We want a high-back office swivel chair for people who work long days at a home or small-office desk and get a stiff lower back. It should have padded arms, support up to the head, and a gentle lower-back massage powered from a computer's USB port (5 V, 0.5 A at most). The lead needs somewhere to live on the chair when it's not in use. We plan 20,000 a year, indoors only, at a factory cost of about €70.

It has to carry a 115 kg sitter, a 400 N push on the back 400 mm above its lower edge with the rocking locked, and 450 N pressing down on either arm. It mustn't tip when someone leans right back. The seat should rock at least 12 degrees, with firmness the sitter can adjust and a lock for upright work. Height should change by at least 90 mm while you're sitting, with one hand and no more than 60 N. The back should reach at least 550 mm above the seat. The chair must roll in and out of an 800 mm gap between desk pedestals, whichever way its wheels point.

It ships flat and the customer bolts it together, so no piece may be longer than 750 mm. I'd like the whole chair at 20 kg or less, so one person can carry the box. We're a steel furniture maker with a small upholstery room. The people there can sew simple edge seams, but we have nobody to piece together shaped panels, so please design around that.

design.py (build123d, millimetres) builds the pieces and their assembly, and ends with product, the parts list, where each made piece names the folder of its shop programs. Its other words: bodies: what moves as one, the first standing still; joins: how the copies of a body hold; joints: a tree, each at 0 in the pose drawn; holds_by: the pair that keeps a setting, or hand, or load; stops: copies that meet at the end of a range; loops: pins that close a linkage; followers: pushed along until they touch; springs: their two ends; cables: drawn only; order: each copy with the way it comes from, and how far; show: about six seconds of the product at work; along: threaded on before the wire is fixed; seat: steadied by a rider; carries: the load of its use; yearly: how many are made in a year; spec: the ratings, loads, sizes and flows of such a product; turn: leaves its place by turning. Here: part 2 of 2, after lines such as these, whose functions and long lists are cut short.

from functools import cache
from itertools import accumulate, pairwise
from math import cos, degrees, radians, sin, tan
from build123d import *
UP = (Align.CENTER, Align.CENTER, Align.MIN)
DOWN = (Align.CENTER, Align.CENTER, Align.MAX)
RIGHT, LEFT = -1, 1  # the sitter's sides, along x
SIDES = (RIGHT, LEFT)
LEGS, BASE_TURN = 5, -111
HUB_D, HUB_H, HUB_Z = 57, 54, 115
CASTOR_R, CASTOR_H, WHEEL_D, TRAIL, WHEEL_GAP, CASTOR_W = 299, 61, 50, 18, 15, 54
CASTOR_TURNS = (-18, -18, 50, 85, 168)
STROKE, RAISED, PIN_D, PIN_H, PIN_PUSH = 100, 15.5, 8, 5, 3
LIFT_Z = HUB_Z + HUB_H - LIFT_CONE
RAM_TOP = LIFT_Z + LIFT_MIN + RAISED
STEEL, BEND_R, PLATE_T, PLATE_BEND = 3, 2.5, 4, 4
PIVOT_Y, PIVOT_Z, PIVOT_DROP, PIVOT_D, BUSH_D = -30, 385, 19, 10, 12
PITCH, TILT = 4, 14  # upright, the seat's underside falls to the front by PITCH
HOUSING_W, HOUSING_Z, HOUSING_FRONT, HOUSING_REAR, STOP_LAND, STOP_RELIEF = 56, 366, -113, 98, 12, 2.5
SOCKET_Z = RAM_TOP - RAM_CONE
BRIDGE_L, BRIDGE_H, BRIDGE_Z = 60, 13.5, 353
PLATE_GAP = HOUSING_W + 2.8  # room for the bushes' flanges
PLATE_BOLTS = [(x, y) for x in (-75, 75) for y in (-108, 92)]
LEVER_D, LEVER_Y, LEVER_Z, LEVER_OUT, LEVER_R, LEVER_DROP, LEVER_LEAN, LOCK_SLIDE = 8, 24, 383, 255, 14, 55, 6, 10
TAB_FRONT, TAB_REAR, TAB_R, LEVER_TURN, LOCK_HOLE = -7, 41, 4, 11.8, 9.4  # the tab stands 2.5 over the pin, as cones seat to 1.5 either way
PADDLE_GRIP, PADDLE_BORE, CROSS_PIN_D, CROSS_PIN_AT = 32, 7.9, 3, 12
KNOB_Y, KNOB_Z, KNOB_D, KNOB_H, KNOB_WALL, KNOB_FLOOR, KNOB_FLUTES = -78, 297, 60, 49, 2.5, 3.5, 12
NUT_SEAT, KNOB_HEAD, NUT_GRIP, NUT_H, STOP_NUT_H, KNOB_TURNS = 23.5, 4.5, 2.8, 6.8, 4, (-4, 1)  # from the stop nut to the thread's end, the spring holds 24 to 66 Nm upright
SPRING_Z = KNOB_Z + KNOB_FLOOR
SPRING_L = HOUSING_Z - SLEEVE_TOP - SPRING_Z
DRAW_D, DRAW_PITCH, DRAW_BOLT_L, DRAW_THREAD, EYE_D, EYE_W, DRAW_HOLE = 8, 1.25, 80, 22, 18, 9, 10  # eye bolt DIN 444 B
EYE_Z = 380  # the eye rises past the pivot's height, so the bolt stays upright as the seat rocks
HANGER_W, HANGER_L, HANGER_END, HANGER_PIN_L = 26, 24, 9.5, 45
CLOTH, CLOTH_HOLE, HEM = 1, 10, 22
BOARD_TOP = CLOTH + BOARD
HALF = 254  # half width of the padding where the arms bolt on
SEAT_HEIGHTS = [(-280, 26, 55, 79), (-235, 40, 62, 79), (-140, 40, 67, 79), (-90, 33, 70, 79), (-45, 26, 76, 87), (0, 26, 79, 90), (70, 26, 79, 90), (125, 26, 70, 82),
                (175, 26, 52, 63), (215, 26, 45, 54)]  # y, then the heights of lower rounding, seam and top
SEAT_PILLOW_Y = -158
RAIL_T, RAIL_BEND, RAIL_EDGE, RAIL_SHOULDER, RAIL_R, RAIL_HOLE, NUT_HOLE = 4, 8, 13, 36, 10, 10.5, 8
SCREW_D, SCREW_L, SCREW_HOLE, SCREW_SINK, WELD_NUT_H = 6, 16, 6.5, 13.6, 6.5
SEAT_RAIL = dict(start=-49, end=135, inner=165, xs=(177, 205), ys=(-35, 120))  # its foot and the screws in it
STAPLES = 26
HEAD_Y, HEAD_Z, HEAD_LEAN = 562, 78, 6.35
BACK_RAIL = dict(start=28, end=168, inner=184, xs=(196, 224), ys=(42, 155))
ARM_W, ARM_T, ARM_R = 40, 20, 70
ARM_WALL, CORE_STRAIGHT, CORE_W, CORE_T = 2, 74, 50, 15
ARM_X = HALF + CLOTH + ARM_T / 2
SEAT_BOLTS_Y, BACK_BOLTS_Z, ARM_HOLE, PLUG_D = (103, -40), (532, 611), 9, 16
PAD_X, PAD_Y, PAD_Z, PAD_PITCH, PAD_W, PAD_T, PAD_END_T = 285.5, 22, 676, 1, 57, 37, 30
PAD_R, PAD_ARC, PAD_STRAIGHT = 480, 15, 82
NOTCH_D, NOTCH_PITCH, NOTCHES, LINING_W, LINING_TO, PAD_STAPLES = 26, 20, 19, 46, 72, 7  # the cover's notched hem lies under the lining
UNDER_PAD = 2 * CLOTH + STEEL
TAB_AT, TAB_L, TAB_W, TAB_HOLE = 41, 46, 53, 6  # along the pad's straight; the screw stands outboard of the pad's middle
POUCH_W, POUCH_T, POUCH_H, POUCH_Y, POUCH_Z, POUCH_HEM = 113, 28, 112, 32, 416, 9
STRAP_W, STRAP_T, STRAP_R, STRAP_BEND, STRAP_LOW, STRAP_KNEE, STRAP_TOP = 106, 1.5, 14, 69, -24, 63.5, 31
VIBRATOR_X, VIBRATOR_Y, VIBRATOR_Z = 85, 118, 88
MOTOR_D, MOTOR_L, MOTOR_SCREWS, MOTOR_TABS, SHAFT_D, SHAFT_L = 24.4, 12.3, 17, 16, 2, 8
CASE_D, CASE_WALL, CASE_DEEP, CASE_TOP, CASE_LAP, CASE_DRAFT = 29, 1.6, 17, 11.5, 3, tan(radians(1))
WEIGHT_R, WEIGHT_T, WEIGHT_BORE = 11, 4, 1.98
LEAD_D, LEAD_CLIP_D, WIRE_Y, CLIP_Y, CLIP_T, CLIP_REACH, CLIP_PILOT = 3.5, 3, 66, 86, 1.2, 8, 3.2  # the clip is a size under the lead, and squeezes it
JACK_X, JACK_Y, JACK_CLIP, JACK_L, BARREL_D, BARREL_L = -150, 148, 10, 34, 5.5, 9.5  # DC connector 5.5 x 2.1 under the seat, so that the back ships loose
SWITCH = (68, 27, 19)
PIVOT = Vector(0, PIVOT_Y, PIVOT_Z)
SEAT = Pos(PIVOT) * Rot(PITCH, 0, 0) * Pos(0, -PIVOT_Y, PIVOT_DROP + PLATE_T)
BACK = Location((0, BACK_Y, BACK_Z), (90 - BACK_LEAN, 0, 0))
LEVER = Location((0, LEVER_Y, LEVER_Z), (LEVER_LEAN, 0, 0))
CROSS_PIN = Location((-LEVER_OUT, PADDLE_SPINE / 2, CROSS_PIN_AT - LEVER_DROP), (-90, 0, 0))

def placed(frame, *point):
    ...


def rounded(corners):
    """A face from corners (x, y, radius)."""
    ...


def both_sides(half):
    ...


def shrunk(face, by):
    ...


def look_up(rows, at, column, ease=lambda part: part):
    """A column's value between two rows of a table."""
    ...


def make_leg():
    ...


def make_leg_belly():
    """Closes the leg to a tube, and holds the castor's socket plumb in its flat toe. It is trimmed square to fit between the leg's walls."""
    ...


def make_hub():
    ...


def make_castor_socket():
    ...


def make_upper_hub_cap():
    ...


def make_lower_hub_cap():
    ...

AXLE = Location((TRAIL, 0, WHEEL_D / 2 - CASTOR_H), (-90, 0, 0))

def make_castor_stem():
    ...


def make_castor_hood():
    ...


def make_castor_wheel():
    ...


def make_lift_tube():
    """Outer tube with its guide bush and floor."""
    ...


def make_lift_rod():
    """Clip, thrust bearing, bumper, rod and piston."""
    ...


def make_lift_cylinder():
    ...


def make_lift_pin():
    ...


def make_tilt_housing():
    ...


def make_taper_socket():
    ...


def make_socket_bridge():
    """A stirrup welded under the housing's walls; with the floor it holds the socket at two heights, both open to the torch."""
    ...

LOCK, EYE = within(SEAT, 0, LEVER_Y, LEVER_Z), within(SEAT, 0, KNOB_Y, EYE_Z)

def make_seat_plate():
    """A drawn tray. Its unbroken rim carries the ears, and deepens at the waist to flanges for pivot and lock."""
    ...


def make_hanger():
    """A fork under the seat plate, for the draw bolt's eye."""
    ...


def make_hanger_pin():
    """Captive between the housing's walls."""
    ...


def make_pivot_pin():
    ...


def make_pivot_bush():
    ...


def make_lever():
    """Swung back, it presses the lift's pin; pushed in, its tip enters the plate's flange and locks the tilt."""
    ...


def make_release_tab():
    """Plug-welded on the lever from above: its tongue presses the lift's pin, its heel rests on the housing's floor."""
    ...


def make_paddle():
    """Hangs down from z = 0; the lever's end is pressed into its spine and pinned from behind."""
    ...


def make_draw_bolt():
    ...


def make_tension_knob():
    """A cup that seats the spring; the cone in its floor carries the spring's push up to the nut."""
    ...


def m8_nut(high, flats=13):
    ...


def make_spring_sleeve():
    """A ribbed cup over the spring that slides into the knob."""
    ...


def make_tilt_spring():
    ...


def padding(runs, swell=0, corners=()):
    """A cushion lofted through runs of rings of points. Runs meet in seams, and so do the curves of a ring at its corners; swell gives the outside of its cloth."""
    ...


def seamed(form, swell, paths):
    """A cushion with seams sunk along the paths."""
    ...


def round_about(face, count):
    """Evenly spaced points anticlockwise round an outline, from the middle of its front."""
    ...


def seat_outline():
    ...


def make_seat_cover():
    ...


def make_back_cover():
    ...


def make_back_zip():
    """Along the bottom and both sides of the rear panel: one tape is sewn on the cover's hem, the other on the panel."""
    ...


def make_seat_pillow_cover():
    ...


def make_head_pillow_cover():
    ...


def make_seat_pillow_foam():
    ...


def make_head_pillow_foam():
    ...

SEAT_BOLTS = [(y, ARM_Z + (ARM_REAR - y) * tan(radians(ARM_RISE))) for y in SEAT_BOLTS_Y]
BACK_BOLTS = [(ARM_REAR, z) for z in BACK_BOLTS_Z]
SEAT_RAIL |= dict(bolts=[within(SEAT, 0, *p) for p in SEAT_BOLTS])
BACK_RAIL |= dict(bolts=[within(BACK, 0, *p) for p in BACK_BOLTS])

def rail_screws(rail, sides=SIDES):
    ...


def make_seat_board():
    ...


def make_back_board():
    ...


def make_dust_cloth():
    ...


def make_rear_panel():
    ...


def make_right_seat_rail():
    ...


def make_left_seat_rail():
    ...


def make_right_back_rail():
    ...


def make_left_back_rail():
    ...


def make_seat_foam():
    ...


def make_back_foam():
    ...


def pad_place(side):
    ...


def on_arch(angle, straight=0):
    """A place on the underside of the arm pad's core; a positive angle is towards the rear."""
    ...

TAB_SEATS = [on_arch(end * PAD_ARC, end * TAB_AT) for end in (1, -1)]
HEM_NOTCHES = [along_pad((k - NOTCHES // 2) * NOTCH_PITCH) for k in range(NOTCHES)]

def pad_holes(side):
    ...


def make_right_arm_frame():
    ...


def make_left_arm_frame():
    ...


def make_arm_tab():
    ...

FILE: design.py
def arch_band(low, high, straight):
    """Side view of what lies between two heights above the core's underside."""
    ends = lambda z: [tuple(placed(on_arch(end * PAD_ARC, end * straight), 0, 0, z))[1:] for end in (-1, 1)]
    peak = lambda z: (0, (PAD_R + z) / cos(radians(PAD_ARC)) - PAD_R, PAD_R + z)
    return rounded([(*ends(low)[0], 0), peak(low), (*ends(low)[1], 0), (*ends(high)[1], 0), peak(high), (*ends(high)[0], 0)])


def make_arm_core():
    with BuildPart() as core:
        with BuildSketch(Plane.YZ):
            add(arch_band(0, CORE_T, CORE_STRAIGHT))
        extrude(amount=CORE_W / 2, both=True)
        with Locations(pad_holes(LEFT)):
            Cylinder(NUT_HOLE / 2, 3 * CORE_T, mode=Mode.SUBTRACT)
    return core.part

def pad_ring(place, high, by=0):
    x = PAD_W / 2 - by
    half = [(x - 3, by / 2), (x - 0.9, by / 2 + 0.9), (x, by / 2 + 3.5), (x, high - by - 13), (x - 0.9, high - by - 9.5), (x - 3.6, high - by - 7), (x - 5.6, high - by - 4), (x - 11, high - by - 1.3), (x / 4, high - by)]
    return [placed(place, -x, 0, z) for x, z in both_sides(half)]


@cache
def pad_form(swell=0):
    knee = PAD_T - 3
    tip = lambda s, *rings: [pad_ring(on_arch(s * PAD_ARC, s * (PAD_STRAIGHT - back)), PAD_END_T, by) for back, by in rings]
    end = lambda s: [[pad_ring(on_arch(s * PAD_ARC), knee), *tip(s, (8, 0))], tip(s, (8, 0), (6, 1.2)), tip(s, (6, 1.2), (2.5, 1.6), (0, 5))]
    arch = [pad_ring(on_arch(PAD_ARC * k / 3), PAD_T - k * k / 3) for k in range(-3, 4)]
    seams = [Edge.make_line(*[placed(on_arch(s * PAD_ARC, s * (PAD_STRAIGHT + CLOTH + 0.5)), 0, 0, z) for z in (-5, PAD_T)]) for s in (-1, 1)]
    return seamed(padding([run[::-1] for run in end(-1)[::-1]] + [arch] + end(1), swell, (0, 2, 3, 5, 12, 14, 15, 17)), swell, seams)


def arm_cover():
    """Open along its underside, where the hem is notched to follow the arch, folded under the core and stapled."""
    with BuildPart() as cloth:
        add(pad_form(CLOTH))
        add(pad_form(0), mode=Mode.SUBTRACT)
        for notches in (HEM_NOTCHES[::2], HEM_NOTCHES[1::2]):
            with Locations(notches):
                Cylinder(NOTCH_D / 2, 6 * CLOTH, mode=Mode.SUBTRACT)
    return cloth.part


def make_arm_lining():
    with BuildPart() as cloth:
        with BuildSketch(Plane.YZ):
            add(arch_band(-2 * CLOTH, -CLOTH, LINING_TO))
        extrude(amount=LINING_W / 2, both=True)
        with Locations(pad_holes(LEFT)):
            Cylinder(NUT_HOLE / 2, 6 * CLOTH, mode=Mode.SUBTRACT)
    return cloth.part


def make_arm_foam():
    with BuildPart() as foam:
        with BuildSketch(Plane.YZ):
            add(arch_band(CORE_T, 2 * PAD_T, 2 * PAD_STRAIGHT))
        extrude(amount=PAD_W, both=True)
        add(pad_form(0), mode=Mode.INTERSECT)
    return foam.part


def pouch_form(swell=0, above=0):
    """The inside of the pouch, mouth down on z = 0; its belly is towards +x."""
    x = POUCH_T / 2 + swell
    with BuildPart() as form:
        with BuildSketch(Plane.XZ):
            add(rounded([(-x, -above, 0), (x, -above, 0), (x, 0.7 * POUCH_H, 120 + swell), (x - 3, POUCH_H + swell, 7 + swell), (-x, POUCH_H + swell, 7 + swell)]))
        extrude(amount=POUCH_W / 2 + swell, both=True)
        fillet(form.edges().filter_by(lambda e: abs(e.center().Y) > POUCH_W / 2 - 1 and e.center().Z > 1 - above), 6 + swell)
        with BuildSketch(Plane.XY.offset(-above)), Locations((CLOTH / 2, 0)):
            RectangleRounded(2 * x + CLOTH, POUCH_W + 2 * (swell + CLOTH), 5 + swell)
        hem = extrude(amount=above + POUCH_HEM)  # round its mouth
        extrude(hem.faces().sort_by(Axis.Z)[-1], amount=3 * CLOTH, taper=30)
    return form.part


def make_pouch():
    with BuildPart() as pouch:
        add(pouch_form(CLOTH))
        add(pouch_form(), mode=Mode.SUBTRACT)
    return pouch.part


STRAP_X = -ARM_X - ARM_T / 2 - 0.5


def make_pouch_strap():
    """Doubled cloth: it hangs down z from its knee at z = 0, and bends over the arm frame towards +x."""
    with BuildPart() as strap:
        with BuildSketch(Plane.XZ):
            with BuildLine():
                hang = Line((-STRAP_T / 2, STRAP_LOW - STRAP_KNEE), (-STRAP_T / 2, 0))
                knee = JernArc(hang @ 1, hang % 1, STRAP_R + STRAP_T / 2, -STRAP_BEND)
                PolarLine(knee @ 1, STRAP_TOP, direction=knee % 1)
            trace(line_width=STRAP_T)
        extrude(amount=STRAP_W / 2, both=True)
    return strap.part


# ---------------------------------------------------------------- massage set

def make_motor():
    with BuildPart() as motor:
        Cylinder(MOTOR_D / 2, MOTOR_L, align=DOWN)
        Cylinder(3, 1.2, align=UP)
        Cylinder(SHAFT_D / 2 + 0.02, 8, mode=Mode.SUBTRACT)
        with GridLocations(MOTOR_SCREWS, 0, 2, 1):
            Cylinder(1, 6, mode=Mode.SUBTRACT)
        with Locations((0, 0, -MOTOR_L)), GridLocations(MOTOR_TABS, 0, 2, 1):
            Box(0.4, 2.4, 2.5, align=DOWN)  # terminals
    return motor.part


def make_motor_shaft():
    with BuildPart() as shaft:
        with Locations((0, 0, SHAFT_L)):
            Cylinder(SHAFT_D / 2, SHAFT_L + 3.9, align=DOWN)
    return shaft.part


def weight_outline():
    with BuildSketch() as outline:
        Circle(WEIGHT_R)
        split(bisect_by=Plane.XZ)
        Circle(3.5)
        fillet(outline.vertices().filter_by(lambda v: abs(v.Y) < 0.01), 1)
    return outline.sketch


def make_weight():
    with BuildPart() as weight:
        extrude(weight_outline(), amount=WEIGHT_T, dir=(0, 0, 1))
        Hole(WEIGHT_BORE / 2)
    return weight.part


def make_motor_cup():
    r, lean = CASE_D / 2, (CASE_DEEP + CASE_WALL) * CASE_DRAFT
    with BuildPart() as cup:
        with BuildSketch(Plane.XZ):
            add(rounded([(3.05, 0, 0), (r - CASE_WALL, 0, 0.5), (r - CASE_WALL + lean, -CASE_DEEP, 0), (r + lean, -CASE_DEEP, 0), (r, CASE_WALL, 0.5), (3.05, CASE_WALL, 0)]))
        revolve(axis=Axis.Z)
        with GridLocations(MOTOR_SCREWS, 0, 2, 1):
            Hole(1.1)
    return cup.part


def make_motor_cap():
    r, rim = CASE_D / 2 + 0.03, CASE_WALL - CASE_LAP
    with BuildPart() as cap:
        with BuildSketch(Plane.XZ):
            add(rounded([(0, CASE_TOP - CASE_WALL, 0), (r - 1.2, CASE_TOP - CASE_WALL, 1), (r - 1, CASE_WALL, 0), (r, CASE_WALL, 0), (r + CASE_LAP * CASE_DRAFT, rim, 0), (r + 1.4, rim, 0), (r + 0.6, CASE_TOP, 2.5), (0, CASE_TOP, 0)]))
        revolve(axis=Axis.Z)
    return cap.part


def make_switch():
    with BuildPart() as switch:
        Box(*SWITCH, align=UP)
        fillet(switch.edges(), 7)
        with Locations((0, 0, SWITCH[2])):
            Box(17.5, 10.4, 16, mode=Mode.SUBTRACT)
        with Locations(Location((0, 0, SWITCH[2] - 3), (90, 0, 0))):
            Cylinder(1.05, 13, mode=Mode.SUBTRACT)
    return switch.part


def make_switch_rocker():
    with BuildPart() as rocker:
        with BuildSketch(Plane.XZ):
            Circle(8.5)
            Polygon((-9, -1.5), (9, -1.5), (9, 5), (0, 4), (-9, 5), align=None, mode=Mode.INTERSECT)
        extrude(amount=5, both=True)
        Cylinder(1, 12.6, rotation=(90, 0, 0))
    return rocker.part


def make_usb_plug():
    with BuildPart() as plug:
        Box(16, 8, 28, align=DOWN)
        fillet(plug.edges().filter_by(Axis.Z), 2.4)
        Box(12, 4.5, 12, align=UP)  # USB-A shell
    return plug.part


def make_lead_socket():
    with BuildPart() as socket:
        Cylinder(JACK_CLIP / 2, JACK_L, align=DOWN)
        chamfer(socket.edges().sort_by(Axis.Z)[0], 2)
        Cylinder(BARREL_D / 2 - 0.02, BARREL_L + 0.5, align=DOWN, mode=Mode.SUBTRACT)  # its spring contact grips the plug
    return socket.part


def make_lead_plug():
    with BuildPart() as plug:
        Cylinder(JACK_CLIP / 2, JACK_L, align=UP)
        chamfer(plug.edges().sort_by(Axis.Z)[-1], 2)
        Cylinder(BARREL_D / 2, BARREL_L, align=DOWN)
    return plug.part


# ---------------------------------------------------------------- fasteners

def button_screw(d, length):
    with BuildPart() as screw:
        with BuildSketch(Plane.XZ):
            with BuildLine():
                Polyline((0.35 * d, 0.55 * d), (0, 0.55 * d), (0, -length), (d / 2, -length), (d / 2, 0), (0.875 * d, 0), (0.875 * d, 0.08 * d))
                RadiusArc((0.35 * d, 0.55 * d), (0.875 * d, 0.08 * d), d)
            make_face()
        revolve(axis=Axis.Z)
        with BuildSketch(Plane.XY.offset(0.2 * d)):
            RegularPolygon(0.32 * d, 6, major_radius=False)
        extrude(amount=d, mode=Mode.SUBTRACT)
    return screw.part


def make_motor_screw():
    with BuildPart() as screw:
        Cylinder(2, 1.6, align=UP)
        fillet(screw.edges().sort_by(Axis.Z)[-1], 0.8)
        Cylinder(1, 4, align=DOWN)
    return screw.part


def make_rail_screw():
    r, head = SCREW_D / 2, 1.12 * SCREW_D
    with BuildPart() as screw:
        with BuildSketch(Plane.XZ):
            Polygon((0, 0), (0, -SCREW_L), (r, -SCREW_L), (r, r - head), (head, 0), align=None)
        revolve(axis=Axis.Z)
        with BuildSketch():
            RegularPolygon(2, 6, major_radius=False)
        extrude(amount=-2.5, mode=Mode.SUBTRACT)
    return screw.part


def make_weld_nut():
    with BuildPart() as nut:
        add(m8_nut(WELD_NUT_H, 14))
        Cylinder(RAIL_HOLE / 2 - 0.05, 0.9, align=DOWN)
        Hole(4)
    return nut.part


def make_clip_screw():
    with BuildPart() as screw:
        with BuildSketch(Plane.XZ):
            add(rounded([(0, 3.4, 0), (0, -13, 0), (2.1, -9.6, 0), (2.1, 0, 0), (4, 0, 0), (4, 3.4, 1.6)]))
        revolve(axis=Axis.Z)
    return screw.part


WASHERS = {6: (11.8, 1.6), 8: (14.8, 2)}  # DIN 127 B: outside, thickness


def lock_washer(d):
    outside, thick = WASHERS[d]
    with BuildPart() as washer:
        Cylinder(outside / 2, thick, align=UP)
        Hole(d / 2 + 0.05)
        with Locations(Location((outside / 2, 0, thick / 2), (30, 0, 0))):
            Box(outside / 2, 0.4, 4 * thick, mode=Mode.SUBTRACT)
    return washer.part


def make_paddle_pin():
    with BuildPart() as pin:
        Cylinder(CROSS_PIN_D / 2, 10, align=DOWN)
        Hole(CROSS_PIN_D / 2 - 0.6)
        with Locations((0, -CROSS_PIN_D / 2)):
            Box(0.36, CROSS_PIN_D, 10, align=DOWN, mode=Mode.SUBTRACT)
    return pin.part


def p_clip(bore):
    """Drawn closed; what it holds runs along y."""
    r, screw = bore / 2 + CLIP_T, bore / 2 + CLIP_REACH
    with BuildPart() as clip:
        with BuildSketch(Plane.XZ):
            Rectangle(screw + 5, 2 * CLIP_T, align=Align.MIN)
            with Locations((0, r)):
                Circle(r)
                Circle(bore / 2, mode=Mode.SUBTRACT)
        extrude(amount=5, both=True)
        with Locations((screw, 0)):
            Hole(2.2)
    return clip.part


TEE_NUT_H, TEE_FLANGE, TEE_SHEET = 9, 19, 1.3


def make_tee_nut():
    with BuildPart() as nut:
        Cylinder(TEE_FLANGE / 2, TEE_SHEET, align=UP)
        Cylinder((NUT_HOLE + 0.08) / 2, TEE_NUT_H - TEE_SHEET, align=DOWN)  # its ribs bite deeper into the wood
        Hole(3)
    return nut.part


def make_bolt_cap():
    r = PLUG_D / 2
    with BuildPart() as cap:
        with BuildSketch(Plane.XZ):
            with BuildLine():
                Polyline((0, 2), (0, 0), (r - 1.2, 0), (r - 1.2, -9), (r - 0.5, -9), (r + 0.35, -ARM_WALL - 1), (r - 0.05, -ARM_WALL), (r - 0.05, 0), (r + 2, 0), (r + 2, 0.6))
                TangentArc((0, 2), (r + 2, 0.6), tangent=(1, 0))
            make_face()
        revolve(axis=Axis.Z)
        with Locations((0, 0, -0.8)), PolarLocations(r, 6):
            Box(6, 1.8, 9, align=DOWN, mode=Mode.SUBTRACT)
    return cap.part


def make_staple():
    with BuildPart() as staple:
        with Locations((0, 0, 0.65)):
            Box(12.8, 0.95, 8, align=DOWN)
        Box(11.5, 2, 8, align=DOWN, mode=Mode.SUBTRACT)
    return staple.part


# ---------------------------------------------------------------- where the copies go

LEG_PLACES = [Rot(0, 0, BASE_TURN + k * 360 / LEGS) for k in range(LEGS)]
STEMS = [leg * Pos(CASTOR_R, 0, CASTOR_H) for leg in LEG_PLACES]
CASTORS = [Location(stem.position, (0, 0, turn)) for stem, turn in zip(STEMS, CASTOR_TURNS)]
ARM_BOLTS = [Location((side * (HALF + CLOTH), *p), (0, side * 90, 0)) for side in SIDES for p in SEAT_BOLTS + BACK_BOLTS]
TABS = [pad_place(side) * seat * Rot(0, 0, 90 - 90 * side) for side in SIDES for seat in TAB_SEATS]
VIBRATORS = [BACK * Pos(side * VIBRATOR_X, VIBRATOR_Y, VIBRATOR_Z) for side in SIDES]

SEAT_PILLOW_PLACE = SEAT * Pos(0, SEAT_PILLOW_Y, look_up(SEAT_HEIGHTS, SEAT_PILLOW_Y, 3) + 2 * CLOTH)
HEAD_PILLOW_PLACE = BACK * Location((0, HEAD_Y, HEAD_Z), (HEAD_LEAN, 0, 0)) * Pos(0, 0, 2 * CLOTH)
POUCH = Location((STRAP_X - STRAP_T - CLOTH - POUCH_T / 2, POUCH_Y, POUCH_Z), (0, 180, 0))
SWITCH_PLACE = Plane((POUCH.position.X + 11.5, POUCH_Y, POUCH_Z - POUCH_H + SWITCH[1] / 2), (0, 1, 0), (-1, 0, 0)).location
PLUG_PLACE = Location((POUCH.position.X + 2, POUCH_Y + 10, POUCH_Z - POUCH_H + SWITCH[1] + 4), (-90, 0, 0))
LEAD_CLIP = BACK * Pos(-VIBRATOR_X, CLIP_Y, BOARD_TOP)
FLIP = Rot(180, 0, 0)
SOCKET_CLIP = SEAT * Pos(JACK_X, JACK_Y) * Rot(0, 0, -90) * FLIP
JACK = SOCKET_CLIP * Location((0, -JACK_L / 2, JACK_CLIP / 2 + CLIP_T), (90, 0, 0))
CLIP_SCREWS = [place * Pos(bore / 2 + CLIP_REACH, 0, 2 * CLIP_T) for place, bore in ((LEAD_CLIP, LEAD_CLIP_D), (SOCKET_CLIP, JACK_CLIP))]
STAPLE_ROWS = [pad_place(side) * on_arch(PAD_ARC * (2 * k / (PAD_STAPLES - 1) - 1)) * Location((row * (LINING_W / 2 - 5), 0, -2 * CLOTH), (180, 0, 90))
               for side in SIDES for k in range(PAD_STAPLES) for row in SIDES]
PLATE_SEATS = [SEAT * Pos(x, y, -PLATE_T) * FLIP for x, y in PLATE_BOLTS]
PAD_SEATS = [place * Pos(TAB_HOLE, 0, -UNDER_PAD) * FLIP for place in TABS]

if __name__ == "__main__":
    leg, belly, socket, stem, hood, wheel = make_leg(), make_leg_belly(), make_castor_socket(), make_castor_stem(), make_castor_hood(), make_castor_wheel()
    bush, tee_nut, weld_nut, rail_screw, staple, cap = make_pivot_bush(), make_tee_nut(), make_weld_nut(), make_rail_screw(), make_staple(), make_bolt_cap()
    small_screw, arm_bolt, small_washer, large_washer = button_screw(6, 20), button_screw(8, 16), lock_washer(6), lock_washer(8)
    tab, core, arm_foam, pad_cover, pad_lining, clip_screw = make_arm_tab(), make_arm_core(), make_arm_foam(), arm_cover(), make_arm_lining(), make_clip_screw()
    motor, shaft, weight, motor_cup, motor_cap, motor_screw = make_motor(), make_motor_shaft(), make_weight(), make_motor_cup(), make_motor_cap(), make_motor_screw()
    hem = round_about(shrunk(seat_outline(), HEM / 2), STAPLES)
    assembly = Compound(children=[
        Pos(0, 0, HUB_Z + HUB_H) * FLIP * make_hub(),  # Hub-1
        *[place * leg for place in LEG_PLACES],  # Leg
        *[place * belly for place in LEG_PLACES],  # Leg belly
        *[place * socket for place in STEMS],  # Castor socket
        Location((0, 0, HUB_Z + HUB_H / 2), (0, 0, BASE_TURN)) * make_upper_hub_cap(),  # Upper hub cap-1
        Location((0, 0, HUB_Z + HUB_H / 2), (0, 0, BASE_TURN)) * FLIP * make_lower_hub_cap(),  # Lower hub cap-1
        *[place * stem for place in STEMS],  # Castor stem
        *[place * hood for place in CASTORS],  # Castor hood
        *[place * AXLE * Rot(turn, 0, 0) * wheel for place in CASTORS for turn in (0, 180)],  # Castor wheel
        Pos(0, 0, LIFT_Z) * make_lift_tube(),  # Lift tube-1
        Pos(0, 0, LIFT_Z) * make_lift_rod(),  # Lift rod-1
        Pos(0, 0, RAM_TOP) * make_lift_cylinder(),  # Lift cylinder-1
        Pos(0, 0, RAM_TOP) * make_lift_pin(),  # Lift pin-1
        Pos(0, 0, SOCKET_Z) * make_taper_socket(),  # Taper socket-1
        Location() * make_tilt_housing(),  # Tilt housing-1
        Pos(0, 0, BRIDGE_Z) * make_socket_bridge(),  # Socket bridge-1
        *[Location((side * HOUSING_W / 2, PIVOT_Y, PIVOT_Z), (0, side * 90, 0)) * bush for side in SIDES],  # Pivot bush
        LEVER * make_lever(),  # Lever-1
        Pos(-LOCK_SLIDE / 2, 0, 0) * make_release_tab(),  # Release tab-1
        LEVER * Pos(-LEVER_OUT, 0, PADDLE_GRIP - LEVER_DROP) * make_paddle(),  # Paddle-1
        LEVER * CROSS_PIN * make_paddle_pin(),  # Paddle pin-1
        SEAT * make_seat_plate(),  # Seat plate-1
        Location((-PLATE_GAP / 2 - PLATE_T, PIVOT_Y, PIVOT_Z), (0, 90, 0)) * make_pivot_pin(),  # Pivot pin-1
        SEAT * Pos(0, EYE.Y, -PLATE_T) * make_hanger(),  # Hanger-1
        Location((-HANGER_PIN_L / 2, KNOB_Y, EYE_Z), (0, 90, 0)) * make_hanger_pin(),  # Hanger pin-1
        Pos(0, KNOB_Y, EYE_Z) * make_draw_bolt(),  # Draw bolt-1
        Pos(0, KNOB_Y, HOUSING_Z) * make_spring_sleeve(),  # Spring sleeve-1
        Pos(0, KNOB_Y, SPRING_Z) * make_tilt_spring(),  # Tilt spring-1
        Pos(0, KNOB_Y, KNOB_Z) * make_tension_knob(),  # Tension knob-1
        Pos(0, KNOB_Y, KNOB_Z + NUT_SEAT) * FLIP * m8_nut(NUT_H),  # Knob nut-1
        Pos(0, KNOB_Y, KNOB_Z + NUT_SEAT - NUT_H + KNOB_TURNS[0] * DRAW_PITCH) * FLIP * m8_nut(STOP_NUT_H),  # Stop nut-1
        SEAT * Pos(0, 0, CLOTH) * make_seat_board(),  # Seat board-1
        *[SEAT * Pos(x, y, BOARD_TOP) * tee_nut for x, y in PLATE_BOLTS],  # Board tee nut
        *[place * small_washer for place in PLATE_SEATS],  # Plate washer
        *[place * Pos(0, 0, WASHERS[6][1]) * small_screw for place in PLATE_SEATS],  # Plate bolt
        SEAT * make_right_seat_rail(),  # Right seat rail-1
        SEAT * make_left_seat_rail(),  # Left seat rail-1
        SEAT * make_seat_foam(),  # Seat foam-1
        SEAT * make_dust_cloth(),  # Dust cloth-1
        SEAT * make_seat_cover(),  # Seat cover-1
        *[SEAT * Location((p.X, p.Y, -CLOTH), (180, 0, 45)) * staple for p in hem],  # Staple
        SEAT_PILLOW_PLACE * make_seat_pillow_foam(),  # Seat pillow foam-1
        SEAT_PILLOW_PLACE * make_seat_pillow_cover(),  # Seat pillow cover-1
        BACK * Pos(0, 0, CLOTH) * make_back_board(),  # Back board-1
        BACK * make_right_back_rail(),  # Right back rail-1
        BACK * make_left_back_rail(),  # Left back rail-1
        BACK * make_back_foam(),  # Back foam-1
        BACK * make_rear_panel(),  # Rear panel-1
        BACK * make_back_cover(),  # Back cover-1
        BACK * make_back_zip(),  # Back zip-1
        HEAD_PILLOW_PLACE * make_head_pillow_foam(),  # Head pillow foam-1
        HEAD_PILLOW_PLACE * make_head_pillow_cover(),  # Head pillow cover-1
        *[frame * Pos(x, y, CLOTH) * FLIP * rail_screw for frame, rail in ((SEAT, SEAT_RAIL), (BACK, BACK_RAIL)) for x, y in rail_screws(rail)],  # Rail screw
        *[place * Pos(0, 0, -CLOTH - RAIL_T) * FLIP * weld_nut for place in ARM_BOLTS],  # Weld nut
        Pos(RIGHT * ARM_X, 0, 0) * make_right_arm_frame(),  # Right arm frame-1
        Pos(LEFT * ARM_X, 0, 0) * make_left_arm_frame(),  # Left arm frame-1
        *[place * Pos(0, 0, ARM_WALL) * large_washer for place in ARM_BOLTS],  # Arm washer
        *[place * Pos(0, 0, ARM_WALL + WASHERS[8][1]) * arm_bolt for place in ARM_BOLTS],  # Arm bolt
        *[place * Pos(0, 0, ARM_T) * cap for place in ARM_BOLTS],  # Bolt cap
        *[place * Pos(0, 0, -UNDER_PAD) * tab for place in TABS],  # Arm tab
        *[pad_place(side) * Rot(0, 0, 90 - 90 * side) * core for side in SIDES],  # Arm core
        *[pad_place(side) * arm_foam for side in SIDES],  # Arm foam
        pad_place(RIGHT) * pad_cover,  # Right arm cover-1
        pad_place(LEFT) * pad_cover,  # Left arm cover-1
        *[pad_place(side) * Rot(0, 0, 90 - 90 * side) * pad_lining for side in SIDES],  # Arm lining
        *[place * staple for place in STAPLE_ROWS],  # Pad staple
        *[place * Pos(TAB_HOLE, 0, CORE_T) * tee_nut for place in TABS],  # Pad tee nut
        *[place * small_washer for place in PAD_SEATS],  # Pad washer
        *[place * Pos(0, 0, WASHERS[6][1]) * small_screw for place in PAD_SEATS],  # Pad screw
        SEAT * Pos(STRAP_X, POUCH_Y, STRAP_KNEE) * make_pouch_strap(),  # Pouch strap-1
        POUCH * make_pouch(),  # Pouch-1
        *[place * motor for place in VIBRATORS],  # Motor
        *[place * shaft for place in VIBRATORS],  # Motor shaft
        *[place * Pos(0, 0, SHAFT_L - WEIGHT_T) * weight for place in VIBRATORS],  # Weight
        *[place * motor_cup for place in VIBRATORS],  # Motor cup
        *[place * motor_cap for place in VIBRATORS],  # Motor cap
        *[place * Pos(side * MOTOR_SCREWS / 2, 0, CASE_WALL) * motor_screw for place in VIBRATORS for side in SIDES],  # Motor screw
        LEAD_CLIP * p_clip(LEAD_CLIP_D),  # Lead clip-1
        SOCKET_CLIP * p_clip(JACK_CLIP),  # Socket clip-1
        *[place * clip_screw for place in CLIP_SCREWS],  # Clip screw
        JACK * make_lead_socket(),  # Lead socket-1
        JACK * make_lead_plug(),  # Lead plug-1
        SWITCH_PLACE * make_switch(),  # Switch-1
        SWITCH_PLACE * Location((0, 0, SWITCH[2] - 3), (0, -8, 0)) * make_switch_rocker(),  # Switch rocker-1
        PLUG_PLACE * make_usb_plug(),  # USB plug-1
    ])


def copies(name, count):
    return [f"{name}-{k + 1}" for k in range(count)]


def made(material, finish, *names, **more):
    return {name: {"folder": name.lower().replace(" ", "_"), "material": material, "finish": finish, **more} for name in names}


def unit(bought, **parts):
    """The pieces of one bought unit: material, finish and grams of each."""
    return {name.replace("_", " "): {"bought": bought, "material": material, "finish": finish, "grams": grams} for name, (material, finish, grams) in parts.items()}


def thread(d, pitch, start, end, x=0, male=False):
    return {"male": male, "d": d, "pitch": pitch, "from": [x, 0, start], "to": [x, 0, end]}


def bought_clip(bore, grams):
    return {"bought": f"nylon P-clip {bore} mm, 10 wide, M4, black", "material": "pa6", "finish": PLASTIC, "grams": grams, "flexible": True}


def bought_washer(d, grams):
    outside, thick = WASHERS[d]
    return {"bought": f"spring lock washer M{d}, DIN 127 B, {d + 0.1} x {outside} x {thick}", "material": "zinc steel", "finish": "zinc steel", "grams": grams}


def put(names, way=None, travel=60, **more):
    return {"put": [names] if isinstance(names, str) else names, **({"from": way, "travel": travel} if way else {}), **more}


def group(name, *steps):
    return {"group": name, "steps": list(steps)}


def hinge(name, on, place, **more):
    return {"name": name, "type": "hinge", "on": on, "moves": name, "at": place.position, "axis": place.z_axis.direction, **more}


def wire(d, finish, *points):
    return {"d": d, "finish": finish, "through": [["seat", place, way] for place, way in points]}


BLACK, PLASTIC, GREY, FOAM = "black paint", "black plastic", "#77797a fabric", "#e6dfc4 foam"
X, Y, Z = Vector(1, 0, 0), Vector(0, 1, 0), Vector(0, 0, 1)
SEAT_UP, BACK_UP, BACK_OUT = SEAT.z_axis.direction, BACK.y_axis.direction, BACK.z_axis.direction
HANDS = {RIGHT: "Right", LEFT: "Left"}
ARM_BOLT, RAIL_NUT, RAIL_SCREW, ARM_TAB = copies("Arm bolt", 8), copies("Weld nut", 8), copies("Rail screw", 16), copies("Arm tab", 4)
ARM_WASHER, SEAT_SCREWS = copies("Arm washer", 8), len(rail_screws(SEAT_RAIL))
RAILS = [f"{HANDS[side]} {where} rail-1" for side in SIDES for where in ("seat", "back")]
TEE_NUT = {"bought": f"drive-in tee nut M6 x {TEE_NUT_H}, ribbed barrel, flange {TEE_FLANGE}, steel", "material": "mild steel", "finish": "zinc steel", "grams": 3.8,
           "threads": [thread(6, 1, TEE_SHEET - TEE_NUT_H, TEE_SHEET)]}
PAD_STAPLE = copies("Pad staple", len(STAPLE_ROWS))
MOTOR = unit("small brushed DC motor 300, 6 V, 5000 rpm, 0.4 W", Motor=("steel", "zinc steel", 21.6), Motor_shaft=("steel", "steel", 0.24))
MOTOR["Motor"]["threads"] = [thread(2, 0.4, 0, -3, side * MOTOR_SCREWS / 2) for side in SIDES]
TERMINALS = [[placed(v, side * MOTOR_TABS / 2, 0, -MOTOR_L - 2) for side in SIDES] for v in VIBRATORS]
LEAD_END = placed(LEAD_CLIP, 0, 14, CLIP_T + LEAD_CLIP_D / 2)
SWITCH_ENDS = [placed(SWITCH_PLACE, end * SWITCH[0] / 2, 0, SWITCH[2] / 2) for end in (-1, 1)]


def rail_steps(k):
    """A rail takes its two weld nuts."""
    return group(RAILS[k][:-2], put(RAILS[k]), put(RAIL_NUT[2 * k:2 * k + 2], -SIDES[k // 2] * X, 20))


def motor_wires(pole, finish):
    """One core of the lead runs to the first motor, and on to the second."""
    channel = lambda x, y: placed(BACK, x, y, BOARD_TOP + 4 + 4 * pole)
    first, second = (terminals[pole] for terminals in TERMINALS)
    return [wire(1.2, finish, (LEAD_END, BACK_UP), (channel(-VIBRATOR_X, VIBRATOR_Y - 8), BACK_UP), (first, BACK_OUT)),
            wire(1.2, finish, (first, -BACK_OUT), (channel(18 - VIBRATOR_X, VIBRATOR_Y), X), (channel(VIBRATOR_X - 18, VIBRATOR_Y), X), (second, BACK_OUT))]


def coiled_lead(turns):
    """The plug's 1.2 m of lead, stowed above the switch."""
    quarters = [((-45, 32), Z), ((0, 6), Y), ((45, 32), -Z), ((0, 58), -Y)]
    return [(placed(POUCH, 9 - 1.1 * k, *place), way) for k, (place, way) in enumerate(quarters * turns)]


def arm_bolts(first, side):
    """Two bolts with their washers."""
    return [put(names[first:first + 2], side * X) for names in (ARM_WASHER, ARM_BOLT)]


def vibrator_steps(k):
    return group(f"vibrator {k}", put([f"Motor-{k}", f"Motor shaft-{k}"]), put(f"Motor cup-{k}", BACK_OUT, 30), put([f"Motor screw-{2 * k - 1}", f"Motor screw-{2 * k}"], BACK_OUT, 15),
                 put(f"Weight-{k}", BACK_OUT, 10), put(f"Motor cap-{k}", BACK_OUT, 15))


def arm_steps(k, side):
    ends = [(2 * k - 1 + e, TABS[2 * k - 2 + e].z_axis.direction) for e in (0, 1)]
    return [group(f"pad {k}", put(f"Arm core-{k}"), *[put(f"Pad tee nut-{n}", up, 15) for n, up in ends], put(f"Arm foam-{k}", Z), put(f"{HANDS[side]} arm cover-1", Z), put(f"Arm lining-{k}", -Z),
                  *[put(PAD_STAPLE[n:n + 2], STAPLE_ROWS[n].z_axis.direction, 15) for n in range(2 * PAD_STAPLES * (k - 1), 2 * PAD_STAPLES * k, 2)]),
            group(f"arm {k}", put(f"{HANDS[side]} arm frame-1"), *[put(f"Arm tab-{n}", up, 20) for n, up in ends], put(f"@pad {k}", Z), *[put(f"Pad {name}-{n}", -up, 25) for n, up in ends for name in ("washer", "screw")])]


product = {
    "name": "High-back swivel office chair with USB lumbar massage",
    "yearly": 20000,
    "pieces": {
        **made("structural steel S355", BLACK, "Leg", "Leg belly", "Tilt housing", "Socket bridge", "Hanger"),
        **made("structural steel S500MC", BLACK, "Seat plate"),  # cold-forming sheet, which yields at 500 MPa
        **made("structural steel S355", BLACK, "Lever"),  # bright-drawn S355J2C+C, which yields at 520 MPa
        **made("mild steel S235", BLACK, "Hub", "Castor socket", "Taper socket", "Release tab", "Right arm frame", "Left arm frame", "Arm tab"),
        **made("cold-heading steel C10C", "zinc steel", "Pivot pin", set=True),
        **made("spring steel", "blackened steel", "Tilt spring"),  # oil-tempered FDSiCr wire, preset and shot-peened, its ends ground and greased
        **made("sintered steel", "steel", "Weight"),
        **made("PP", PLASTIC, "Upper hub cap", "Lower hub cap", "Spring sleeve", "Paddle"),
        **made("PA6-GF30", PLASTIC, "Tension knob"),
        **made("ABS", PLASTIC, "Motor cup", "Motor cap"),
        **made("plywood", "plywood", "Seat board", "Back board", "Arm core"),
        **made("structural steel S355", "zinc steel", "Right seat rail", "Left seat rail", "Right back rail", "Left back rail"),
        **made("foam", FOAM, "Seat foam", "Back foam", "Seat pillow foam", "Head pillow foam", "Arm foam"),
        **made("fabric", GREY, "Seat cover", "Back cover", "Seat pillow cover", "Head pillow cover", "Rear panel", "Pouch", "Pouch strap"),
        **made("fabric", GREY, "Right arm cover", "Left arm cover", folder="arm_cover"),
        **made("fabric", "black fabric", "Dust cloth", "Arm lining"),
        **unit("hooded office chair castor with two domed 50 mm wheels, stem 11 x 22, trail 18, 40 kg rolling, proof load 1400 N on one castor", Castor_stem=("zinc steel", "blackened steel", 28), Castor_hood=("pa6", PLASTIC, 28), Castor_wheel=("pa6", PLASTIC, 17)),

        **unit("lockable gas spring column 50/28, stroke 100, 350 N, 120 kg", Lift_tube=("mild steel", BLACK, 560), Lift_rod=("steel", "chrome", 135), Lift_cylinder=("mild steel", "chrome", 420), Lift_pin=("zinc steel", "zinc steel", 5)),
        **unit("flanged composite bush 10 x 12 x 7, flange 18", Pivot_bush=("mild steel strip with sintered bronze and PTFE lining", "tin-plated steel", 2.9)),
        **unit("hole plug 16 mm, domed head 20, panel 0.8 to 3.2", Bolt_cap=("pa66", PLASTIC, 0.9)),
        **unit("staple 80/8, crown 12.8 x leg 8, upholstery", Staple=("zinc steel", "zinc steel", 0.13), Pad_staple=("zinc steel", "zinc steel", 0.13)),
        **unit("upholstery zip no. 5, polyester tape and coil, 1.5 m, with slider", Back_zip=("fabric", GREY, 25)),
        **unit("in-line DC socket 5.5 x 2.1, moulded on a 3.5 mm cable, 2 A", Lead_socket=("pvc", PLASTIC, 5)),
        **unit("DC plug 5.5 x 2.1, moulded on a 3.5 mm cable, 2 A", Lead_plug=("pvc", PLASTIC, 5)),
        **unit("in-line cord switch, 2 A, single-pole, round cord", Switch=("pc", PLASTIC, 15), Switch_rocker=("pc", PLASTIC, 1.7)),
        **unit("USB plug, USB-A, moulded on a 3.5 mm cable, 5 V 2 A", USB_plug=("pvc", PLASTIC, 7)),
        **MOTOR,
        "Paddle pin": {"bought": "slotted spring pin ISO 8752 3 x 10, heavy duty, 6.32 kN", "material": "spring steel", "finish": "blackened steel", "grams": 0.3},
        "Lead clip": bought_clip(LEAD_CLIP_D, 0.5), "Socket clip": bought_clip(JACK_CLIP, 0.9), "Clip screw": {"bought": "TAPPING 4.2x13"},
        "Plate washer": bought_washer(6, 0.8), "Pad washer": bought_washer(6, 0.8), "Arm washer": bought_washer(8, 1.6),
        "Draw bolt": {"bought": "eye bolt M8 x 80, DIN 444 B, class 4.6, zinc plated", "material": "zinc steel", "finish": "zinc steel", "grams": 38,
                      "threads": [thread(DRAW_D, DRAW_PITCH, -DRAW_BOLT_L, DRAW_THREAD - DRAW_BOLT_L, male=True)]},
        "Weld nut": {"bought": "hexagon weld nut M8, DIN 929, plain steel", "material": "mild steel", "finish": "zinc steel", "grams": 6, "threads": [thread(8, 1.25, -0.9, WELD_NUT_H)]},
        "Board tee nut": TEE_NUT, "Pad tee nut": TEE_NUT,
        "Hanger pin": {"bought": f"hardened dowel pin {DRAW_D} m6 x {HANGER_PIN_L}, steel, ISO 8734", "material": "hardened steel, 60 HRC", "finish": "ground steel", "grams": 17.7},
        "Stop nut": {"bought": "ISO4035 M8"},  # set with thread glue
        "Knob nut": {"bought": "ISO4032 M8"}, "Plate bolt": {"bought": "ISO7380 M6x20"}, "Pad screw": {"bought": "ISO7380 M6x20", "finish": "zinc steel"},
        "Arm bolt": {"bought": "ISO7380 M8x16"}, "Rail screw": {"bought": "ISO10642 M6x16"},
        "Motor screw": {"bought": "ISO7045 M2x4"},  # set with thread glue
    },
    "bodies": {
        "base": ["Hub-1"],
        **{f"castor {k}": [f"Castor hood-{k}"] for k in range(1, LEGS + 1)},
        **{f"wheel {k}": [f"Castor wheel-{k}"] for k in range(1, 2 * LEGS + 1)},
        "rod": ["Lift rod-1"],
        "column": ["Lift cylinder-1", "Taper socket-1", "Tilt housing-1", "Socket bridge-1", "Pivot bush-1", "Pivot bush-2", "Spring sleeve-1", "Tilt spring-1"],
        "valve": ["Lift pin-1"],
        "lever": ["Lever-1", "Release tab-1", "Paddle-1", "Paddle pin-1"],
        "draw bolt": ["Draw bolt-1", "Stop nut-1"],
        "knob": ["Tension knob-1", "Knob nut-1"],
        "seat": [name for piece, count in {
            "Seat plate": 1, "Pivot pin": 1, "Seat board": 1, "Board tee nut": 4, "Plate bolt": 4, "Seat foam": 1, "Dust cloth": 1, "Seat cover": 1, "Staple": STAPLES, "Seat pillow foam": 1, "Seat pillow cover": 1,
            "Back board": 1, "Back foam": 1, "Rear panel": 1, "Back cover": 1, "Head pillow foam": 1, "Head pillow cover": 1, "Right arm frame": 1, "Left arm frame": 1, "Bolt cap": 8,
            "Arm core": 2, "Arm foam": 2, "Right arm cover": 1, "Left arm cover": 1, "Pad tee nut": 4, "Pad screw": 4, "Pouch strap": 1, "Pouch": 1, "Motor": 2, "Motor cup": 2, "Motor cap": 2, "Motor screw": 4, "Switch": 1, "USB plug": 1,
            "Plate washer": 4, "Pad washer": 4, "Lead clip": 1, "Socket clip": 1, "Clip screw": 2, "Lead socket": 1, "Lead plug": 1, "Hanger": 1, "Hanger pin": 1, "Back zip": 1, "Arm lining": 2,
        }.items() for name in copies(piece, count)] + RAILS + RAIL_NUT + RAIL_SCREW + ARM_BOLT + ARM_WASHER + ARM_TAB + PAD_STAPLE,
        **{f"motor {k}": [f"Motor shaft-{k}", f"Weight-{k}"] for k in (1, 2)},
        "switch": ["Switch rocker-1"],
    },
    "joins": [
        *[[f"Leg belly-{k}", f"Leg-{k}", "weld"] for k in range(1, LEGS + 1)],  # welds are MIG, but for the projection-welded nuts
        *[[f"{half}-{k}", other, "weld"] for k in range(1, LEGS + 1) for half in ("Leg", "Leg belly") for other in ("Hub-1", f"Castor socket-{k}")],
        *[[f"Castor stem-{k}", f"Castor socket-{k}", "press"] for k in range(1, LEGS + 1)],  # held by the stem's spring ring, and pulls out by hand
        ["Upper hub cap-1", "Hub-1", "snap"], ["Lower hub cap-1", "Hub-1", "snap"],
        ["Lift tube-1", "Hub-1", "press"], ["Lift cylinder-1", "Taper socket-1", "press"],  # self-locking cones, wedged by the sitter's weight
        ["Taper socket-1", "Tilt housing-1", "weld"], ["Socket bridge-1", "Tilt housing-1", "weld"], ["Socket bridge-1", "Taper socket-1", "weld"], ["Release tab-1", "Lever-1", "weld"],
        ["Hanger-1", "Seat plate-1", "weld"],  # a plug, and a bead along each bend
        ["Paddle-1", "Lever-1", "press"], ["Paddle pin-1", "Lever-1", "press"], ["Pivot pin-1", "Seat plate-1", "stake"], ["Knob nut-1", "Tension knob-1", "press"],
        *[[name, "Tilt housing-1", "press"] for name in copies("Pivot bush", 2)],
        *[[name, "Seat board-1", "press"] for name in copies("Board tee nut", 4)],
        *[[name, RAILS[k // 2], "weld"] for k, name in enumerate(RAIL_NUT)],
        *[[name, f"Arm core-{k // 2 + 1}", "press"] for k, name in enumerate(copies("Pad tee nut", 4))],
        ["Seat foam-1", "Seat board-1", "glue"], ["Back foam-1", "Back board-1", "glue"],
        ["Rear panel-1", "Back cover-1", "sew"], ["Back zip-1", "Back cover-1", "sew"], ["Back zip-1", "Rear panel-1", "sew"],  # the panel is sewn on along its top, and zipped shut over the board
        ["Back cover-1", "Back foam-1", "glue"],  # sprayed over the hollow face, so that the cloth stays down in the seams
        ["Socket clip-1", "Lead socket-1", "clamp"], ["Lead plug-1", "Lead socket-1", "press"],
        ["Seat pillow cover-1", "Seat cover-1", "sew"], ["Head pillow cover-1", "Back cover-1", "sew"], ["Pouch strap-1", "Seat cover-1", "sew"], ["Pouch-1", "Pouch strap-1", "sew"],
        ["Switch-1", "Pouch-1", "rests"], ["USB plug-1", "Switch-1", "rests"],  # both hang on the lead, and are taken out for use
        *[[name, f"{HANDS[SIDES[k // 2]]} arm frame-1", "weld"] for k, name in enumerate(ARM_TAB)],
        *[[name, f"{HANDS[SIDES[k // 4]]} arm frame-1", "snap"] for k, name in enumerate(copies("Bolt cap", 8))],
        *[join for k in (1, 2) for join in ([f"Arm foam-{k}", f"Arm core-{k}", "glue"], [f"Weight-{k}", f"Motor shaft-{k}", "press"], [f"Motor cap-{k}", f"Motor cup-{k}", "glue"], [f"Motor cap-{k}", "Back foam-1", "glue"])],
    ],
    "joints": [
        *[hinge(f"castor {k + 1}", "base", place) for k, place in enumerate(CASTORS)],
        *[hinge(f"wheel {k + 1}", f"castor {k // 2 + 1}", CASTORS[k // 2] * AXLE) for k in range(2 * LEGS)],
        {"name": "swivel", "type": "hinge", "on": "base", "moves": "rod", "at": [0, 0, LIFT_Z], "axis": Z},
        {"name": "lift", "type": "slide", "on": "rod", "moves": "column", "at": [0, 0, RAM_TOP], "axis": Z, "range": [-RAISED, STROKE - RAISED], "holds_by": ["Lift cylinder-1", "Lift rod-1"]},  # by the gas shut in between them
        {"name": "valve", "type": "slide", "on": "column", "moves": "valve", "at": [0, 0, RAM_TOP], "axis": Z, "range": [-PIN_PUSH, 0]},
        {"name": "lever", "type": "turn-slide", "on": "column", "moves": "lever", "at": LEVER.position, "axis": X, "range": {"slide": [0, LOCK_SLIDE], "turn": [0, LEVER_TURN]}},
        {"name": "tilt", "type": "hinge", "on": "column", "moves": "seat", "at": PIVOT, "axis": -X, "range": [0, TILT]},
        {"name": "draw bolt", "type": "hinge", "on": "seat", "moves": "draw bolt", "at": [0, KNOB_Y, EYE_Z], "axis": X},
        {"name": "knob", "type": "screw", "on": "draw bolt", "moves": "knob", "at": [0, KNOB_Y, KNOB_Z], "axis": Z, "pitch": DRAW_PITCH, "range": [360 * turns for turns in KNOB_TURNS]},
        *[hinge(f"motor {k + 1}", "seat", place) for k, place in enumerate(VIBRATORS)],
        hinge("switch", "seat", SWITCH_PLACE * Location((0, 0, SWITCH[2] - 3), (-90, 0, 0)), range=[0, 16]),
    ],
    "stops": [*[{"joint": "tilt", "at": at, "between": ["Seat plate-1", "Tilt housing-1"]} for at in (0, TILT)],
              *[{"joint": "lever.slide", "at": at, "between": ["Release tab-1", "Tilt housing-1"]} for at in (0, LOCK_SLIDE)],
              {"joint": "knob", "at": 360 * KNOB_TURNS[0], "between": ["Knob nut-1", "Stop nut-1"]}],
    "loops": [{"between": ["draw bolt", "column"], "type": "slot", "at": [0, KNOB_Y, HOUSING_Z], "axis": X, "along": Z}],  # the bolt slides through the housing's floor
    "followers": [{"joint": "valve", "between": ["Lift pin-1", "Release tab-1"], "toward": 1}],
    "springs": [{"copy": "Tilt spring-1", "from": ["knob", [0, KNOB_Y, SPRING_Z]], "to": ["column", [0, KNOB_Y, SPRING_Z + SPRING_L]]}],
    "cables": [
        wire(LEAD_D, "black rubber", (placed(PLUG_PLACE, 0, 0, -28), -Y), *coiled_lead(5), (SWITCH_ENDS[0] + (0, -16, 9), -Z), (SWITCH_ENDS[0], Y)),  # plug to switch, both cores
        wire(LEAD_D, "black rubber", (SWITCH_ENDS[1], Y), (placed(POUCH, -6, 51, 70), Z), (placed(POUCH, -10, 52, 6), Z), (placed(POUCH, -18, 60, -3), X + Y), (placed(SEAT, -220, 130, -4), X + Y),
             (placed(JACK, 0, 0, -JACK_L), X)),  # switch to the socket under the seat
        wire(LEAD_D, "black rubber", (placed(JACK, 0, 0, JACK_L), X), (placed(SEAT, -VIBRATOR_X, 205, -6), Y), (placed(BACK, -VIBRATOR_X, 10, -14), BACK_UP), (placed(BACK, -VIBRATOR_X, WIRE_Y - 16, -14), BACK_UP),
             *[(placed(BACK, -VIBRATOR_X, WIRE_Y, z), BACK_OUT) for z in (0, BOARD_TOP)], (placed(LEAD_CLIP, 0, -13, 6), BACK_UP), *[(LEAD_END - back * BACK_UP, BACK_UP) for back in (20, 0)]),  # plug to the back
        *motor_wires(0, "red plastic"), *motor_wires(1, PLASTIC),
    ],
    "order": [
        *[group(f"leg {k}", put(f"Leg-{k}"), put(f"Castor socket-{k}", -Z), put(f"Leg belly-{k}", -Z, 100)) for k in range(1, LEGS + 1)],
        group("base", put("Hub-1"), *[put(f"@leg {k + 1}", leg.x_axis.direction) for k, leg in enumerate(LEG_PLACES)], put("Upper hub cap-1", Z), put("Lower hub cap-1", -Z)),
        group("knob", put("Tension knob-1"), put("Knob nut-1", -Z, 25)),
        group("plate", put("Seat plate-1"), put("Hanger-1", -SEAT_UP), put("Draw bolt-1", -Z), put("Hanger pin-1", -X, 70)),
        group("mechanism", put("Tilt housing-1"), put("Taper socket-1", -Z), put("Socket bridge-1", -Z), put("Lever-1", -X, 80), put("Release tab-1", Z),
              put("Paddle-1", -LEVER.z_axis.direction), put("Paddle pin-1", LEVER.y_axis.direction, 15),
              put("Pivot bush-1", -X, 10), put("Pivot bush-2", X, 10), put("@plate", Z, 110), put("Pivot pin-1", -X, 80),
              put("Spring sleeve-1", -Z, 80), put("Tilt spring-1", -Z, 80), put("@knob", -Z, 80), put("Stop nut-1", -Z, 15)),
        *map(rail_steps, range(4)), vibrator_steps(1), vibrator_steps(2), *arm_steps(1, RIGHT), *arm_steps(2, LEFT),
        group("seat pillow", put("Seat pillow foam-1"), put("Seat pillow cover-1", SEAT_UP, 80)),
        group("head pillow", put("Head pillow foam-1"), put("Head pillow cover-1", BACK_OUT, 80)),
        group("seat upholstery", put("Seat cover-1"), put("@seat pillow", SEAT_UP), put("Pouch strap-1", -X), put("Pouch-1", -X)),
        group("back upholstery", put("Back cover-1"), put("@head pillow", BACK_OUT), put("Rear panel-1", -BACK_OUT), put("Back zip-1", -BACK_OUT)),
        group("socket", put("Lead socket-1"), put("Socket clip-1", -X, 30)),
        group("seat", put("Seat board-1"), put(copies("Board tee nut", 4), SEAT_UP, 15), put("@Right seat rail", SEAT_UP), put("@Left seat rail", SEAT_UP), put(RAIL_SCREW[:SEAT_SCREWS], -SEAT_UP),
              put("Seat foam-1", SEAT_UP, 100), put("Dust cloth-1", -SEAT_UP), put("@seat upholstery", SEAT_UP, 120), put(copies("Staple", STAPLES), -SEAT_UP, 15),
              put("@socket", -SEAT_UP, 20), put("Clip screw-2", -SEAT_UP, 20)),
        group("back padding", put("Back foam-1"), put("@vibrator 1", -BACK_OUT, 110), put("@vibrator 2", -BACK_OUT, 110)),
        group("back", put("Back board-1"), put("@Right back rail", BACK_OUT), put("@Left back rail", BACK_OUT), put(RAIL_SCREW[SEAT_SCREWS:], -BACK_OUT), put("Lead clip-1", BACK_OUT, 15), put("Clip screw-1", BACK_OUT, 20),
              put("@back padding", BACK_OUT, 150), put("@back upholstery", BACK_OUT, 160)),
        group("top", put("@seat"), put("@mechanism", -SEAT_UP, 100), put(copies("Plate washer", 4), -SEAT_UP, 10), put(copies("Plate bolt", 4), -SEAT_UP, 25),
              put("@arm 1", -X), *arm_bolts(0, RIGHT), put("@arm 2", X), *arm_bolts(4, LEFT),
              put("@back", Y, 200), *arm_bolts(2, RIGHT), *arm_bolts(6, LEFT), put(copies("Bolt cap", 8)[:4], -X, 15), put(copies("Bolt cap", 8)[4:], X, 15), put("Lead plug-1", X, 15)),
        put("@base"),
        *[put([f"Castor stem-{k}", f"Castor hood-{k}", f"Castor wheel-{2 * k - 1}", f"Castor wheel-{2 * k}"], -Z, 30) for k in range(1, LEGS + 1)],
        put(["Lift tube-1", "Lift rod-1", "Lift cylinder-1", "Lift pin-1"], Z, 70), put("@top", Z, 100), put(["Switch-1", "Switch rocker-1"], Z, 100), put("USB plug-1", Z, 50),
    ],
    "show": [
        {"move": {"lever.turn": LEVER_TURN}, "seconds": 0.4}, {"move": {"lift": STROKE - RAISED}, "seconds": 1}, {"move": {"lever.turn": 0}, "seconds": 0.3},
        {"move": {"tilt": TILT}, "seconds": 0.9}, {"move": {"tilt": 0}, "seconds": 0.7},
        {"move": {"switch": 16}, "seconds": 0.2}, {"move": {"swivel": 360, "motor 1": 3600, "motor 2": 3600}, "seconds": 2.5},
    ],
    "carries": [{"on": ["Seat board-1"], "newtons": 1130}],
    "seat": "Seat cover-1",
    "spec": {"volts": 5, "watts": 0.75, "size": [630, None, None], "work": [{"drive": "lever.turn", "by": "hand", "out": "valve", "travel": PIN_PUSH, "newtons": 100}],
             "loads": [{"on": "Back board-1", "newtons": 400, "way": -BACK_OUT, "at": placed(BACK, 0, 400, BOARD_TOP)}, {"on": "Arm core-1", "newtons": 450, "way": -Z, "at": placed(pad_place(RIGHT), 0, 0, CORE_T)}]},
}
